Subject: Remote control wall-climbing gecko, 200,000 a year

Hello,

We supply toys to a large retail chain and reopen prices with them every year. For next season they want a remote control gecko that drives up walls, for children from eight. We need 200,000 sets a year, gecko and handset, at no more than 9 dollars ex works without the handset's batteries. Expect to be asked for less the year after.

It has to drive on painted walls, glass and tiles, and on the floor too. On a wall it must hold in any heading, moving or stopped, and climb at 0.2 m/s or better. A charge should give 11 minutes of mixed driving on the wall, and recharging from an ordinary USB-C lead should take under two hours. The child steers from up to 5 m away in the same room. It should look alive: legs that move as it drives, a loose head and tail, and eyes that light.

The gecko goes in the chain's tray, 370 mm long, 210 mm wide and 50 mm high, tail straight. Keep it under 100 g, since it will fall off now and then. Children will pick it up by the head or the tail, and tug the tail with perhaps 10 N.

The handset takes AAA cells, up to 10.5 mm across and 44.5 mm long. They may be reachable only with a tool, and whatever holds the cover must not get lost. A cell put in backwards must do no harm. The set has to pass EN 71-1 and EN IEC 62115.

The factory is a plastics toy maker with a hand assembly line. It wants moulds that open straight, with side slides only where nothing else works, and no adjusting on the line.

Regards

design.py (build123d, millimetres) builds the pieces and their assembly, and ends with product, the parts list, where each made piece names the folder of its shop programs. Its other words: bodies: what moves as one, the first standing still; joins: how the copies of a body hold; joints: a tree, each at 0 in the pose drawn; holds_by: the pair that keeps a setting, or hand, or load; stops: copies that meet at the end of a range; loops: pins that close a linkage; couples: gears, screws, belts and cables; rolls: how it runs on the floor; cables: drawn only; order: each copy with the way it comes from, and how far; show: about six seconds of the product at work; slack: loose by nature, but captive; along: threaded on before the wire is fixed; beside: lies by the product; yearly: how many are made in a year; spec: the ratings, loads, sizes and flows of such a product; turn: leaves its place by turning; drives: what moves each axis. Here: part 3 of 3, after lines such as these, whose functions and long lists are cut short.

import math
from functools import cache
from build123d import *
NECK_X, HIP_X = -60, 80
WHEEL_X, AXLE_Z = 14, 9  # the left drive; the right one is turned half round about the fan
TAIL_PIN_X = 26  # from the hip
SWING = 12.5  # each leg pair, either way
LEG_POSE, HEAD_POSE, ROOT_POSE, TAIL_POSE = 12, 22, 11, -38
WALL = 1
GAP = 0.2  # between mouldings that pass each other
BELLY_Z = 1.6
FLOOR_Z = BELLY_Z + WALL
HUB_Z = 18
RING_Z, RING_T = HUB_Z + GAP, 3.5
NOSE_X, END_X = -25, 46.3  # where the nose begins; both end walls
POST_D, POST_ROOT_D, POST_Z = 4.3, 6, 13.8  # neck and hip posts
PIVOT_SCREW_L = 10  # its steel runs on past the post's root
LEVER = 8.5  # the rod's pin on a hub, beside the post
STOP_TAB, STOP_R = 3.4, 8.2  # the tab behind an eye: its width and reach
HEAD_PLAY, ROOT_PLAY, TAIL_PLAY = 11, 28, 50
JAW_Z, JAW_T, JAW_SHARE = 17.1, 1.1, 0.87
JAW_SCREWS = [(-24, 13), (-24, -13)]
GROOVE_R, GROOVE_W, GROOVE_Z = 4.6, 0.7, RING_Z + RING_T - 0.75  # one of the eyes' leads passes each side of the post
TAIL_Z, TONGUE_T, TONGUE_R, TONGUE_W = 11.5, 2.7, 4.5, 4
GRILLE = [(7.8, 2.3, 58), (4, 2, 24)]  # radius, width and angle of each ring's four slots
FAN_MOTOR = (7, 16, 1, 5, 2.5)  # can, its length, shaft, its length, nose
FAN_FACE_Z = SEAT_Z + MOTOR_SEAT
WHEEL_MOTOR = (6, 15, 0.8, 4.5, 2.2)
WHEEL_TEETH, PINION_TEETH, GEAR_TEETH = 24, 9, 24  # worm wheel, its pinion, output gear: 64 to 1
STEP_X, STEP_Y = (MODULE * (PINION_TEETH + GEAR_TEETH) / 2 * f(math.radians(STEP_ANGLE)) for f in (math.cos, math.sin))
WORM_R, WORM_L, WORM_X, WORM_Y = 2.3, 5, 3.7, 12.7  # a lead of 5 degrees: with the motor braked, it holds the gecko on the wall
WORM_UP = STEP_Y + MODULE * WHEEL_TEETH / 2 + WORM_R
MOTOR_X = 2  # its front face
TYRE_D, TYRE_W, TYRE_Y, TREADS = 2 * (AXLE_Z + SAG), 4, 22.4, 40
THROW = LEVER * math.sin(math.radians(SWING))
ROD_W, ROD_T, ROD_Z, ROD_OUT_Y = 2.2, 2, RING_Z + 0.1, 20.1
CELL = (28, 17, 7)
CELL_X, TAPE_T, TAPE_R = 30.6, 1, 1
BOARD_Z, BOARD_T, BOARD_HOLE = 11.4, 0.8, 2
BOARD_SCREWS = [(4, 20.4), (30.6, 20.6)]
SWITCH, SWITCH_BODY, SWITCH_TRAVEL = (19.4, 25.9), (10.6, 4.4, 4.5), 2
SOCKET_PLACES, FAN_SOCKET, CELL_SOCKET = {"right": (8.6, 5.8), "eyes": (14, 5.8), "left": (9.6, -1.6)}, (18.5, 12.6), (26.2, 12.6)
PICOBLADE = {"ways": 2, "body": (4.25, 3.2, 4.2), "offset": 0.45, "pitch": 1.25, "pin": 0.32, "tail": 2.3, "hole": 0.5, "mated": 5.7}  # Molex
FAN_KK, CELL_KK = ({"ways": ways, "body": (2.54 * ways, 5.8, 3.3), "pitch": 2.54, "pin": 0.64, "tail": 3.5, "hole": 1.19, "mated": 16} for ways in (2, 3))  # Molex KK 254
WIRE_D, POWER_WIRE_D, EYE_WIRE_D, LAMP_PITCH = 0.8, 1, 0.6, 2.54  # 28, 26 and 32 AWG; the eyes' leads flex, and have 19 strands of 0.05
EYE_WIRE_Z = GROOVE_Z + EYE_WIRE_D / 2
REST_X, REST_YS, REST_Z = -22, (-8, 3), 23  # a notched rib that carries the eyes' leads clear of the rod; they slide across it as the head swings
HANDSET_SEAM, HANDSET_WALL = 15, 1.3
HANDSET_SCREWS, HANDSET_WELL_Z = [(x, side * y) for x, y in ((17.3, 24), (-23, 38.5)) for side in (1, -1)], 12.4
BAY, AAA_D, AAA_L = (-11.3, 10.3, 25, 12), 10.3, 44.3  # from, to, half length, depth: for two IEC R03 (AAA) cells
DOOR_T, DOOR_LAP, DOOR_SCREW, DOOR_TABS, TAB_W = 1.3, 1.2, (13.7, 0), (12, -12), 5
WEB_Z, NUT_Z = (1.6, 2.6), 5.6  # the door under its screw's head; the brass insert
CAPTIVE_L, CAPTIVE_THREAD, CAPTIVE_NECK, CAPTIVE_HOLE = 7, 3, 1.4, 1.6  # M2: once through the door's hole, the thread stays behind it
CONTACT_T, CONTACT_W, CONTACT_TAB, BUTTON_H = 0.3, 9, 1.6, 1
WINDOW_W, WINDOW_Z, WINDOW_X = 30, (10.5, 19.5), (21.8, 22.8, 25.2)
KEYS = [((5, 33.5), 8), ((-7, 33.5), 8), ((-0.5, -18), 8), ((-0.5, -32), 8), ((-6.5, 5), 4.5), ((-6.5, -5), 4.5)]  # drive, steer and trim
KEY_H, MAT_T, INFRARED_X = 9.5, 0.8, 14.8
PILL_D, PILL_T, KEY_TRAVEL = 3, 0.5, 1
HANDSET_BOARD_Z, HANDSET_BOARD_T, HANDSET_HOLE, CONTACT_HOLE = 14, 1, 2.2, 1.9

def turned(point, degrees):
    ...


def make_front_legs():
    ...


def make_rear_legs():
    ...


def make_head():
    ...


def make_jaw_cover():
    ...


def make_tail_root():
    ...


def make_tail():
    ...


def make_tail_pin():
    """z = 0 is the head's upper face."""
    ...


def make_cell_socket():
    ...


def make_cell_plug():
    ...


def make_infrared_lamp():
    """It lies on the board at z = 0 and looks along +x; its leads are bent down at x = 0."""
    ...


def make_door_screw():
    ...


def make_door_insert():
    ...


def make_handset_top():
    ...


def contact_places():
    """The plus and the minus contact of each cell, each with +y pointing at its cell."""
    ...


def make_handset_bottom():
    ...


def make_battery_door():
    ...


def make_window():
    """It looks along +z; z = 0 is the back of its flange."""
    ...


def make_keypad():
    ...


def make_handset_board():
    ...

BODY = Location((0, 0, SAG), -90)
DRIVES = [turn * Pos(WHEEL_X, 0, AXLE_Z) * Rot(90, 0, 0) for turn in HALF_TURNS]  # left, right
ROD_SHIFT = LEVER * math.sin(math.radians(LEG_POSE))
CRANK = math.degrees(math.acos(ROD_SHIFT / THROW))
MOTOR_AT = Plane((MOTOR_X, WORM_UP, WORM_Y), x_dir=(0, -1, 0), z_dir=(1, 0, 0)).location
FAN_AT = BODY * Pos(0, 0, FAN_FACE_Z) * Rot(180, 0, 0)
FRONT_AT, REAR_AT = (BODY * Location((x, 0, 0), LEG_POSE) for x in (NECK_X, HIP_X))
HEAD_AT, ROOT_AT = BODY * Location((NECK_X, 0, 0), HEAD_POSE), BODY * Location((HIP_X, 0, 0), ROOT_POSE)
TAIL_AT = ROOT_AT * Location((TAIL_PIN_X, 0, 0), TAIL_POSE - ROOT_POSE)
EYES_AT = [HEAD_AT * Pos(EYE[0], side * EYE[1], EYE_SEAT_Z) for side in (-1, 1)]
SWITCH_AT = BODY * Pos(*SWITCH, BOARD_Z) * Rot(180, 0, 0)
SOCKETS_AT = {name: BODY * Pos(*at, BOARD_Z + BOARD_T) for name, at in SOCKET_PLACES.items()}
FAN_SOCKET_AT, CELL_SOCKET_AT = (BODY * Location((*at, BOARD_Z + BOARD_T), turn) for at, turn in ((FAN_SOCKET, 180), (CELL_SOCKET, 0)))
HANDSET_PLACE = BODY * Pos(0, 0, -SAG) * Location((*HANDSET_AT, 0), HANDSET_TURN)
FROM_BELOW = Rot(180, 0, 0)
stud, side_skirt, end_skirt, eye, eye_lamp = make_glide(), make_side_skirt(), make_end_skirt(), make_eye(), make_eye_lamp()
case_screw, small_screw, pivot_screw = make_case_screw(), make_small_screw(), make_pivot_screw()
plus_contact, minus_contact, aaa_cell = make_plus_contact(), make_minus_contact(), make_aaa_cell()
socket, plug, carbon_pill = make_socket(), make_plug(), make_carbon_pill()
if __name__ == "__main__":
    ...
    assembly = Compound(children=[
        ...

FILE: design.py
        CELL_SOCKET_AT * make_cell_socket(),  # Cell socket-1
        CELL_SOCKET_AT * make_cell_plug(),  # Cell plug-1
        *[BODY * Pos(*at, BOARD_Z + BOARD_T) * small_screw for at in BOARD_SCREWS],  # Small screw
        FRONT_AT * make_front_legs(),  # Front legs-1
        REAR_AT * make_rear_legs(),  # Rear legs-1
        *[BODY * Pos(x, 0, POST_Z) * FROM_BELOW * pivot_screw for x in (NECK_X, HIP_X)],  # Pivot screw
        HEAD_AT * make_head(),  # Head-1
        HEAD_AT * make_jaw_cover(),  # Jaw cover-1
        *[at * eye for at in EYES_AT],  # Eye
        *[at * Pos(0, 0, -1.2) * eye_lamp for at in EYES_AT],  # Eye lamp
        *[HEAD_AT * Pos(*at, JAW_Z) * FROM_BELOW * small_screw for at in JAW_SCREWS],  # Small screw
        ROOT_AT * make_tail_root(),  # Tail root-1
        ROOT_AT * Pos(TAIL_PIN_X, 0, TAIL_Z - GAP) * make_tail_pin(),  # Tail pin-1
        TAIL_AT * make_tail(),  # Tail-1
        HANDSET_PLACE * make_handset_bottom(),  # Handset bottom-1
        HANDSET_PLACE * make_handset_top(),  # Handset top-1
        HANDSET_PLACE * make_battery_door(),  # Battery door-1
        HANDSET_PLACE * Plane((WINDOW_X[0], 0, HANDSET_SEAM), x_dir=(0, 1, 0), z_dir=(1, 0, 0)).location * make_window(),  # Window-1
        HANDSET_PLACE * Pos(0, 0, HANDSET_BOARD_Z) * make_handset_board(),  # Handset board-1
        HANDSET_PLACE * Pos(INFRARED_X, 0, HANDSET_SEAM) * make_infrared_lamp(),  # Infrared lamp-1
        HANDSET_PLACE * Pos(0, 0, HANDSET_SEAM) * make_keypad(),  # Keypad-1
        *[HANDSET_PLACE * Pos(*at, HANDSET_SEAM + KEY_TRAVEL) * carbon_pill for at, _ in KEYS],  # Carbon pill
        *[HANDSET_PLACE * at * plus_contact for at in contact_places()[0]],  # Plus contact
        *[HANDSET_PLACE * at * minus_contact for at in contact_places()[1]],  # Minus contact
        *[HANDSET_PLACE * at * Pos(0, BUTTON_H + AAA_L, 0) * Rot(90, 0, 0) * aaa_cell for at in contact_places()[0]],  # AAA cell
        *[HANDSET_PLACE * Pos(*at, HANDSET_WELL_Z) * FROM_BELOW * case_screw for at in HANDSET_SCREWS],  # Case screw
        HANDSET_PLACE * Pos(*DOOR_SCREW, NUT_Z + CAPTIVE_THREAD) * make_door_insert(),  # Door insert-1
        HANDSET_PLACE * Pos(*DOOR_SCREW, WEB_Z[0]) * FROM_BELOW * make_door_screw(),  # Door screw-1
    ])


def xyz(place, *point):
    return [round(v, 3) for v in (place * Pos(*point)).position]


def way(place, *vector):
    return [round(v - o, 4) for v, o in zip((place * Pos(*vector)).position, place.position)]


def made(folder, material, finish, **more):
    return {"folder": folder, "material": material, "finish": finish, **more}


def bought(name, material, finish, grams, **more):
    return {"bought": name, "material": material, "finish": finish, "grams": grams, **more}


def drive_joints(side, place):
    return [
        {"name": f"{side} wheel", "type": "hinge", "on": "body", "moves": f"{side} wheel", "at": xyz(place, 0, 0, TYRE_Y), "axis": way(place, 0, 0, 1)},
        {"name": f"{side} step gear", "type": "hinge", "on": "body", "moves": f"{side} step gear", "at": xyz(place, STEP_X, STEP_Y, WORM_Y), "axis": way(place, 0, 0, 1)},
        {"name": f"{side} rotor", "type": "hinge", "on": "body", "moves": f"{side} rotor", "at": xyz(place * MOTOR_AT, 0, 0, 0), "axis": way(place, 1, 0, 0)},
    ]


def leg_joints(end, x, sign):
    return [
        {"name": f"{end} rod", "type": "slide", "on": "body", "moves": f"{end} rod", "at": xyz(BODY, sign * WHEEL_X, -sign * ROD_OUT_Y, ROD_Z + ROD_T / 2),
         "axis": way(BODY, sign, 0, 0), "range": [-THROW - ROD_SHIFT, THROW - ROD_SHIFT]},
        {"name": f"{end} legs", "type": "hinge", "on": "body", "moves": f"{end} legs", "at": xyz(BODY, x, 0, HUB_Z - 2), "axis": [0, 0, 1],
         "range": [-SWING - LEG_POSE, SWING - LEG_POSE]},
    ]


def leg_loops(end, side, drive, legs, toward):
    return [
        {"between": [f"{end} rod", f"{side} wheel"], "type": "slot", "along": [0, 0, 1], "axis": way(drive, 0, 0, 1), "at": xyz(drive, *turned((THROW, 0), CRANK), ROD_OUT_Y)},
        {"between": [f"{end} rod", f"{end} legs"], "type": "slot", "along": way(BODY, 0, 1, 0), "axis": [0, 0, 1],
         "at": xyz(legs, 0, toward * LEVER, ROD_Z + ROD_T / 2)},
    ]


def drive_steps(k, place):
    out, along = way(place, 0, 0, 1), way(place, 1, 0, 0)
    return [
        {"group": f"motor {k}", "steps": [{"put": [f"Wheel motor-{k}", f"Motor shaft-{k}"]}, {"put": [f"Worm-{k}"], "from": along, "travel": 10}]},
        {"group": f"axle {k}", "steps": [{"put": [f"Axle-{k}"]}, {"put": [f"Output gear-{k}"], "from": way(place, 0, 0, -1), "travel": 10}]},
        {"group": f"drive {k}", "steps": [
            {"put": [f"Gear case-{k}"]},
            *({"put": [copy], "from": out, "travel": 24} for copy in (
                f"Gear pin-{k}", f"Step gear-{k}", f"@motor {k}", f"@axle {k}", f"Gear cover-{k}", f"Eccentric-{k}", f"Wheel hub-{k}", f"Tyre-{k}"))]},
    ]


def leads(d, *stations, colours=(("red", 1), ("black", -1))):
    """A plus and a minus lead side by side. A station: body, its place, the pair's middle, its heading, the way from there to the plus lead,
    and, where they part, what the plus lead adds to the heading."""
    return [{"d": d, "finish": f"{colour} rubber",
             "through": [[body, xyz(place, *(Vector(at) + Vector(aside) * side)), way(place, *(Vector(heading) + Vector(*parting) * side))]
                         for body, place, at, heading, aside, *parting in stations]}
            for colour, side in colours]


def inside(at, heading, aside):
    return "body", BODY, at, heading, aside


def into_plug(place, kind=PICOBLADE, straight=2):
    return [("body", place, (0, 0, kind["mated"] + up), (0, 0, -1), (-kind["pitch"] * (kind["ways"] - 1) / 2, 0, 0)) for up in (straight, -0.5)]


def through_neck():
    """The eyes' leads in the head's groove."""
    before, after = ([("head", HEAD_AT, (x, 0, EYE_WIRE_Z), (1, 0, 0), (0, GROOVE_W / 2, 0)) for x in xs] for xs in ((-18, -10, -6.2), (6.2, STOP_R)))
    bends = [(turned((GROOVE_R, 0), angle), turned((0, -1), angle)) for angle in (159, 125, 90, 55, 21)]
    return [*before, *(("head", HEAD_AT, (x, 0, EYE_WIRE_Z), (u, 0, 0), (0, y, 0), (0, v, 0)) for (x, y), (u, v) in bends), *after]


def out_of_motor(drive):
    return [("body", drive, (MOTOR_X - WHEEL_MOTOR[1] - back, WORM_UP, WORM_Y + 0.2), (-1, 0, 0), (0, 0.6, 0)) for back in (-0.4, 1.4)]


def at_lamp(k, heading, z=-3.5):
    return "head", EYES_AT[k], (0, 0, z), heading, (-LAMP_PITCH / 2, 0, 0)


def from_above(*copies):
    return {"put": list(copies), "from": [0, 0, 1], "travel": 45}


def from_below(*copies):
    return {"put": list(copies), "from": [0, 0, -1], "travel": 45}


def numbered(name, *numbers):
    return [f"{name}-{k}" for k in numbers]


BLACK, GREEN, GREY = "#17181a plastic", "#7fdc1e plastic", "#333436 plastic"
FAN_UNIT = "coreless motor 7 x 16, shaft 1, 3.7 V, 46000 rpm"
WHEEL_UNIT = "coreless motor 6 x 15, shaft 0.8, 3.7 V, 24000 rpm, 7.4 ohm winding"
SWITCH_UNIT = "slide switch SP3T, 3 positions, 10.6 x 4.4, 2 mm travel, lever 4"
SOCKETS, PLUGS = ([*numbered(name, *range(1, len(SOCKET_PLACES) + 1)), f"Fan {name.lower()}-1", f"Cell {name.lower()}-1"] for name in ("Socket", "Plug"))
PILLS = numbered("Carbon pill", *range(1, len(KEYS) + 1))
SIDES = [(1, "left", DRIVES[0]), (2, "right", DRIVES[1])]

product = {
    "name": "Wall-climbing gecko with remote control",
    "yearly": 200000,
    "pieces": {
        "Chassis": made("chassis", "ABS", BLACK),
        "Shell": made("shell", "ABS", BLACK),  # clear ABS (MABS) with an infrared-passing black dye, no carbon black: the whole shell is the receiver's window
        "Glide": made("glide", "acetal (POM)", "white plastic", set=True),
        "Side skirt": made("side_skirt", "fabric", "white fabric"),  # airtight coated cloth, self-adhesive along its top, as is the end skirt
        "End skirt": made("end_skirt", "fabric", "white fabric"),
        "Front legs": made("front_legs", "PP", GREEN),
        "Rear legs": made("rear_legs", "PP", GREEN),
        "Head": made("head", "ABS", GREEN),
        "Jaw cover": made("jaw_cover", "ABS", BLACK),
        "Eye": made("eye", "PC", "#ff5a14 plastic"),
        "Tail root": made("tail_root", "ABS", GREEN),
        "Tail pin": made("tail_pin", "ABS", GREEN),
        "Tail": made("tail", "TPE", GREEN),
        "Fan frame": made("fan_frame", "PA6", BLACK),
        "Impeller": made("impeller", "PA6", BLACK),
        "Gear case": made("gear_case", "PA6", BLACK),  # its bores and the cover's are the axle's bearings, and are greased with the gears
        "Gear cover": made("gear_cover", "PA6", BLACK),
        "Worm": made("worm", "acetal (POM)", "white plastic"),
        "Step gear": made("step_gear", "PA6", "white plastic"),
        "Output gear": made("output_gear", "acetal (POM)", "white plastic"),
        "Axle": made("axle", "cold-heading steel C10C", "nickel"),
        "Eccentric": made("eccentric", "PA6", "white plastic"),
        "Wheel hub": made("wheel_hub", "acetal (POM)", BLACK),
        "Tyre": made("tyre", "silicone", "dark grey rubber"),
        "Front rod": made("front_rod", "acetal (POM)", BLACK),
        "Rear rod": made("rear_rod", "acetal (POM)", BLACK),
        "Cell tape": made("cell_tape", "foam", "white foam"),
        "Main board": made("main_board", "FR4", "green"),
        "Handset top": made("handset_top", "ABS", GREY),
        "Handset bottom": made("handset_bottom", "ABS", GREY),
        "Battery door": made("battery_door", "ABS", GREY),
        "Window": made("window", "PC", "#b01c28 plastic"),
        "Keypad": made("keypad", "silicone", "dark grey rubber"),
        "Handset board": made("handset_board", "FR4", "green"),
        "Fan motor": bought(FAN_UNIT, "steel, nickel plated", "nickel", 2.5),
        "Fan shaft": bought(FAN_UNIT, "stainless steel", "steel", 0.15),
        "Wheel motor": bought(WHEEL_UNIT, "steel, nickel plated", "nickel", 1.6),
        "Motor shaft": bought(WHEEL_UNIT, "stainless steel", "steel", 0.09),
        "Lithium cell": bought("lithium polymer pouch cell 701725, 3.7 V, 220 mAh, 20 C, with protection board and 10k thermistor, 3 leads",
                               "foil pouch, lithium polymer", "silver foil", 5.8),
        "Mode switch": bought(SWITCH_UNIT, "zinc steel", "zinc steel", 0.46),
        "Switch lever": bought(SWITCH_UNIT, "pom", "black plastic", 0.04),
        "Socket": bought("Molex PicoBlade 53047-0210 header, 2 ways, 1.25 pitch, 1 A", "PA66, tinned brass", "white plastic", 0.06),
        "Plug": bought("Molex PicoBlade 51021-0200 plug, 2 ways, 1.25 pitch, 1 A", "PBT, tinned bronze", "white plastic", 0.04),
        "Fan socket": bought("Molex KK 254 22-27-2021 header, 2 ways, 2.54 pitch, 4 A", "PA66, tinned brass", "white plastic", 0.2),
        "Fan plug": bought("Molex KK 254 22-01-3027 plug, 2 ways, 2.54 pitch, 4 A", "PA66, tinned bronze", "white plastic", 0.3),
        "Cell socket": bought("Molex KK 254 22-27-2031 header, 3 ways, 2.54 pitch, 4 A", "PA66, tinned brass", "white plastic", 0.3),
        "Cell plug": bought("Molex KK 254 22-01-3037 plug, 3 ways, 2.54 pitch, 4 A", "PA66, tinned bronze", "white plastic", 0.45),
        "Carbon pill": bought("conductive carbon contact pill for keypads, 3 x 0.5, under 100 ohm", "silicone, carbon filled", "black rubber", 0.004),
        "Eye lamp": {"bought": "LED 3", "finish": "red plastic"},
        "Infrared lamp": bought("infrared LED 3 mm, 940 nm, 100 mA, leads bent", "epoxy", "clear", 0.12),
        "Gear pin": {"bought": "ISO2338 1x8"},
        "Case screw": {"bought": "TAPPING 2x8"},
        "Small screw": {"bought": "TAPPING 1.7x5"},
        "Pivot screw": bought("washer-head tapping screw 2 x 10, head 5.6", "steel", "nickel", 0.38,
                              threads=[{"male": True, "d": 2, "pitch": -0.9, "from": [0, 0, 0], "to": [0, 0, -PIVOT_SCREW_L]}]),
        "Door screw": bought("captive pan-head screw M2 x 7 for battery doors, thread 3 long, neck 1.4", "steel", "nickel", 0.2,
                             threads=[{"male": True, "d": 2, "pitch": 0.4, "from": [0, 0, CAPTIVE_THREAD - CAPTIVE_L], "to": [0, 0, -CAPTIVE_L]}]),
        "Door insert": {"bought": "INSERT M2x3"},
        "Plus contact": bought("AAA battery contact plate with button and solder tag", "steel, nickel plated", "nickel", 0.25),
        "Minus contact": bought("AAA battery contact with conical spring, 8 free, and solder tag", "spring steel, nickel plated", "nickel", 0.4, flexible=True),
        "AAA cell": {"bought": "CELL AAA", "grams": 11.5},
    },
    "bodies": {
        "body": ["Chassis-1"],
        "fan": ["Fan shaft-1", "Impeller-1"],
        **{f"{side} wheel": [f"{name}-{k}" for name in ("Axle", "Output gear", "Eccentric", "Wheel hub", "Tyre")] for k, side, _ in SIDES},
        **{f"{side} step gear": [f"Step gear-{k}"] for k, side, _ in SIDES},
        **{f"{side} rotor": [f"Motor shaft-{k}", f"Worm-{k}"] for k, side, _ in SIDES},
        "front rod": ["Front rod-1"],
        "rear rod": ["Rear rod-1"],
        "front legs": ["Front legs-1"],
        "rear legs": ["Rear legs-1"],
        "head": ["Head-1", "Jaw cover-1", *numbered("Eye", 1, 2), *numbered("Eye lamp", 1, 2), *numbered("Small screw", 5, 6)],
        "tail root": ["Tail root-1", "Tail pin-1"],
        "tail": ["Tail-1"],
        "switch": ["Switch lever-1"],
    },
    "joins": [
        ["Fan motor-1", "Fan frame-1", "press"],
        ["Fan motor-1", "Fan frame-1", "snap"],
        ["Impeller-1", "Fan shaft-1", "press"],
        *([f"{a}-{k}", f"{b}-{k}", how] for k in (1, 2) for a, b, how in (
            ("Worm", "Motor shaft", "press"), ("Wheel motor", "Gear case", "press"), ("Gear cover", "Gear case", "snap"),
            ("Output gear", "Axle", "press"), ("Eccentric", "Axle", "press"), ("Wheel hub", "Axle", "press"), ("Tyre", "Wheel hub", "press"),
            ("Eye lamp", "Eye", "glue"))),
        *([f"{name}-{k}", host, how] for k in (1, 2) for name, host, how in (
            ("Glide", "Chassis-1", "stake"), ("Side skirt", "Chassis-1", "glue"), ("End skirt", "Chassis-1", "glue"), ("Eye", "Head-1", "press"),
            ("Plus contact", "Handset board-1", "solder"), ("Minus contact", "Handset board-1", "solder"))),
        ["Cell tape-1", "Chassis-1", "glue"],
        ["Lithium cell-1", "Cell tape-1", "glue"],
        ["Mode switch-1", "Main board-1", "solder"],
        *([socket, "Main board-1", "solder"] for socket in SOCKETS),
        *([plug, socket, "press"] for plug, socket in zip(PLUGS, SOCKETS)),  # each has its maker's friction lock
        ["Infrared lamp-1", "Handset board-1", "solder"],
        ["Tail pin-1", "Tail root-1", "glue"],
        ["Door insert-1", "Handset bottom-1", "press"],  # knurled, and pressed in hot
        *(["Keypad-1", pill, "overmould"] for pill in PILLS),
    ],
    "joints": [
        {"name": "fan", "type": "hinge", "on": "body", "moves": "fan", "at": xyz(FAN_AT, 0, 0, 0), "axis": [0, 0, 1]},
        *drive_joints("left", DRIVES[0]),
        *drive_joints("right", DRIVES[1]),
        *leg_joints("front", NECK_X, -1),
        *leg_joints("rear", HIP_X, 1),
        {"name": "head", "type": "hinge", "on": "front legs", "moves": "head", "at": xyz(BODY, NECK_X, 0, RING_Z + 1), "axis": [0, 0, 1], "slack": True,
         "range": [LEG_POSE - HEAD_POSE - HEAD_PLAY, LEG_POSE - HEAD_POSE + HEAD_PLAY]},
        {"name": "tail root", "type": "hinge", "on": "rear legs", "moves": "tail root", "at": xyz(BODY, HIP_X, 0, RING_Z + 1), "axis": [0, 0, 1], "slack": True,
         "range": [LEG_POSE - ROOT_POSE - ROOT_PLAY, LEG_POSE - ROOT_POSE + ROOT_PLAY]},
        {"name": "tail", "type": "hinge", "on": "tail root", "moves": "tail", "at": xyz(TAIL_AT, 0, 0, TAIL_Z + 1), "axis": [0, 0, 1], "slack": True,
         "range": [ROOT_POSE - TAIL_POSE - TAIL_PLAY, ROOT_POSE - TAIL_POSE + TAIL_PLAY]},
        {"name": "switch", "type": "slide", "on": "body", "moves": "switch", "at": xyz(SWITCH_AT, 0, 0, SWITCH_BODY[2] / 2), "axis": way(BODY, 1, 0, 0),
         "range": [0, 2 * SWITCH_TRAVEL], "holds_by": ["Mode switch-1", "Switch lever-1"]},
    ],
    "stops": [{"joint": joint, "at": middle + side * play, "between": pair} for side in (1, -1) for joint, middle, play, pair in (
        ("head", LEG_POSE - HEAD_POSE, HEAD_PLAY, ["Head-1", "Front legs-1"]), ("tail root", LEG_POSE - ROOT_POSE, ROOT_PLAY, ["Tail root-1", "Rear legs-1"]),
        ("tail", ROOT_POSE - TAIL_POSE, TAIL_PLAY, ["Tail-1", "Tail root-1"]))],
    "loops": [*leg_loops("rear", "left", DRIVES[0], REAR_AT, -1), *leg_loops("front", "right", DRIVES[1], FRONT_AT, 1)],
    "couples": [couple for k, side, _ in SIDES for couple in (
        {"follows": f"{side} step gear", "drive": f"{side} wheel", "ratio": -GEAR_TEETH / PINION_TEETH, "between": [f"Step gear-{k}", f"Output gear-{k}"]},
        {"follows": f"{side} rotor", "drive": f"{side} step gear", "ratio": WHEEL_TEETH, "between": [f"Worm-{k}", f"Step gear-{k}"]})],
    # At 35,000 rpm the fan draws 1 litre a second through the skirt's corners, at 700 Pa: 2.9 N, against the gecko's 0.79 N.
    # Behind switches and fuses it makes 33,500 rpm on a full cell and 30,000 at 3.7 V: 2.7 and 2.1 N.
    # Climbing asks 5 mN m of each wheel, which then turns at 250 rpm: 0.25 m a second.
    "drives": [
        {"joint": "fan", "by": ["Fan motor-1", "Fan shaft-1"], "rated": 0.0007, "peak": 0.0027, "speed": 35000 * 6},
        *({"joint": f"{side} wheel", "by": [f"Wheel motor-{k}", f"Motor shaft-{k}"], "rated": 0.007, "peak": 0.014, "speed": 300 * 6} for k, side, _ in SIDES),
    ],

    # Rails: BAT, 3.7 V, from the cell (4.4 A) by Cell plug-1 (4 A): 1.3 A climbing, and 3.4 A at most, with all three motors held on a full cell;
    #   VSW, the same, from BAT through the AO3401A (4 A) and a resetting fuse. The mode switch turns it on, and is the stop: it cuts every motor.
    #   VBUS, 5 V and 0.2 A, from the USB-C socket to the BQ21040, which charges only between 0 and 45 C by the cell's thermistor, and lights a red lamp
    #   until the cell is full. The controller sees VBUS too, and runs no motor on the cable.
    # Fan motor, 0.9 A, 3.5 A stalled at 3.7 V on its leads, started on a ramp: AO3400A (5.7 A) with a flyback diode, by Fan plug-1 (4 A). The controller reads
    #   a 50 milliohm shunt, and cuts the fan after 0.1 s over 1.5 A; behind that, the fan's own resetting fuse holds 1.1 A and trips at 2.2.
    # Wheel motors, 0.19 A climbing and 0.5 A stalled: DRV8833, by Plug-3 (left) and Plug-1 (right).
    # Eye lamps, 6 mA each: 120 ohms and an AO3400A, by Plug-2; they flash when the cell is low or the fan is jammed.
    # The infrared receiver is on the board. Handset: 3 V from two AAA cells, whose contacts are soldered into its board.
    "cables": [
        *leads(WIRE_D, *out_of_motor(DRIVES[1]), inside((3.8, 12.9, 23), (0, 0, 1), (-0.6, 0, 0)),
               inside((6.2, 9.4, 27), (0.75, -1, 0), (-0.4, -0.3, -0.3)), *into_plug(SOCKETS_AT["right"])),
        *leads(WIRE_D, *out_of_motor(DRIVES[0]), inside((-3.8, -12.9, 23), (0, 0, 1), (0.6, 0, 0)), inside((0.5, -11.5, 27), (1, 0.4, 0), (0, 0.2, -0.55)),
               inside((7, -6.5, 27), (0.6, 1, -0.2), (-0.5, 0.3, 0)), *into_plug(SOCKETS_AT["left"])),
        *leads(POWER_WIRE_D, *(inside((0, 0, FAN_FACE_Z + FAN_MOTOR[1] + up), (0, 0, 1), (0.3, -0.95, 0)) for up in (-0.4, 0.6)),
               inside((5, 0.8, 31), (1, 0.15, 0), (0.1, -0.6, 0)), inside((13, 2, 31.5), (1, 0.2, 0), (0.1, -0.6, 0)),
               inside((FAN_SOCKET[0], 8.8, 31.8), (0, 1, 0), (1.1, 0, 0)), *into_plug(FAN_SOCKET_AT, FAN_KK, 0)),
        *leads(POWER_WIRE_D, *(inside((CELL_X + CELL[0] / 2 - 2, 5, z), (0, 0, 1), (0, -1.2, 0)) for z in (FLOOR_Z + TAPE_T + CELL[2] - 0.3, 22)),
               inside((34, 3, 30.5), (-1, 0, 0.15), (0, -1.2, 0)), inside((CELL_SOCKET[0], 8.8, 31.8), (0, 1, 0), (-2.2, 0, 0)),
               *into_plug(CELL_SOCKET_AT, CELL_KK, 0), colours=(("red", 1), ("black", 0), ("white", -1))),  # the white one is the thermistor's
        *leads(EYE_WIRE_D, at_lamp(0, (0, 1, 0)), *through_neck(), inside((2 - END_X, 3, EYE_WIRE_Z), (1, -0.25, 0), (0, 0.35, 0)),
               inside((REST_X, sum(REST_YS) / 2, REST_Z), (1, -0.3, 0), (0, 0.35, 0)),
               *(inside((x, -6.4, REST_Z - 1), (1, 0, 0), (0, 0.35, 0)) for x in (-6, 8)),
               inside((14, -0.5, 24), (0, 1, 0.1), (-0.35, 0, 0)), *into_plug(SOCKETS_AT["eyes"])),
        *leads(EYE_WIRE_D, at_lamp(0, (0, 1, 0), -2.6), at_lamp(1, (0, 1, 0), -2.6)),
    ],
    "order": [
        *drive_steps(1, DRIVES[0]),
        *drive_steps(2, DRIVES[1]),
        {"group": "fan", "steps": [{"put": ["Fan frame-1"]}, from_above("Fan motor-1", "Fan shaft-1"), from_below("Impeller-1")]},
        {"group": "board", "steps": [{"put": ["Main board-1"]}, from_above(*SOCKETS), from_below("Mode switch-1", "Switch lever-1")]},
        {"group": "head", "steps": [{"put": ["Head-1"]}, from_below(*numbered("Eye", 1, 2)), from_below(*numbered("Eye lamp", 1, 2)), from_below("Jaw cover-1"),
                                    from_below(*numbered("Small screw", 5, 6))]},
        {"group": "tail", "steps": [{"put": ["Tail root-1"]}, from_below("Tail-1"), from_below("Tail pin-1")]},
        {"group": "handset board", "steps": [{"put": ["Handset board-1"]}, from_above("Infrared lamp-1"),
                                             from_below(*numbered("Plus contact", 1, 2), *numbered("Minus contact", 1, 2))]},  # soldered in a jig
        {"group": "keypad", "steps": [{"put": ["Keypad-1"]}, from_below(*PILLS)]},
        {"group": "handset", "steps": [
            {"put": ["Handset bottom-1"]},
            from_above("Door insert-1"), from_above("Window-1"), from_above("@handset board"), from_above("@keypad"), from_above("Handset top-1"),
            from_below(*numbered("Case screw", 7, 8, 9, 10)),
            from_below("AAA cell-1"), from_below("AAA cell-2"),
            {"put": ["Battery door-1"], "turn": {"at": xyz(HANDSET_PLACE, BAY[0], 0, DOOR_T), "axis": way(HANDSET_PLACE, 0, 1, 0), "angle": 20},
             "from": way(HANDSET_PLACE, 1, 0, -0.4), "travel": 40},
            from_below("Door screw-1")]},  # it cuts its way through the door's web once, and then stays with it
        {"put": ["Chassis-1"]},  # upright in a nest, which also seats both leg pairs, the head and the tail on their axes
        from_below(*numbered("Glide", 1, 2)),
        from_above("@fan"), from_above(*numbered("Small screw", 1, 2)),
        from_above("Cell tape-1"), from_above("Lithium cell-1"),
        from_above("@drive 1"), from_above("@drive 2"), from_above(*numbered("Case screw", 5, 6)),
        from_above("@board"), from_above(*numbered("Small screw", 3, 4)),
        from_above("Front legs-1", "Rear legs-1"),
        from_above("Front rod-1", "Rear rod-1"),  # in open view: into their guides, over the eccentrics and on to the pins
        from_above("@head"), from_above("@tail"), from_above(*PLUGS),
        from_above("Shell-1"),  # its two posts find the eyes and the hubs
        from_below(*numbered("Pivot screw", 1, 2)), from_below(*numbered("Case screw", 1, 2, 3, 4)),
        from_below(*numbered("Side skirt", 1, 2)), from_below(*numbered("End skirt", 1, 2)),
        from_above("@handset"),
    ],
    "spec": {"grams": 125, "volts": 3.7, "watts": 4.3, "run_hours": 0.19,
             "flows": [{"of": "air", "in": xyz(BODY, *turned((GRILLE[0][0], 0), 45), BELLY_Z + WALL / 2), "out": xyz(BODY, -36, -20, 20), "bore": 1.5}]},
    "beside": ["Handset bottom-1"],
    "rolls": {"along": way(BODY, -1, 0, 0), "wheels": [["left wheel", "Tyre-1"], ["right wheel", "Tyre-2"]]},
    "show": [
        {"move": {"switch": 2 * SWITCH_TRAVEL}, "light": True, "seconds": 0.5},
        {"move": {"fan": 720}, "seconds": 0.5, "steady": True},
        {"move": {"fan": 2160, "roll": 85, "head": -20, "tail root": 14, "tail": 80}, "seconds": 1.7, "steady": True},
        {"move": {"fan": 3600, "roll": 170, "head": 0, "tail root": -12, "tail": 15}, "seconds": 1.7, "steady": True},
        {"move": {"fan": 5040, "roll": 85, "head": -10, "tail root": 0, "tail": 49}, "seconds": 1.7, "steady": True},
    ],
}
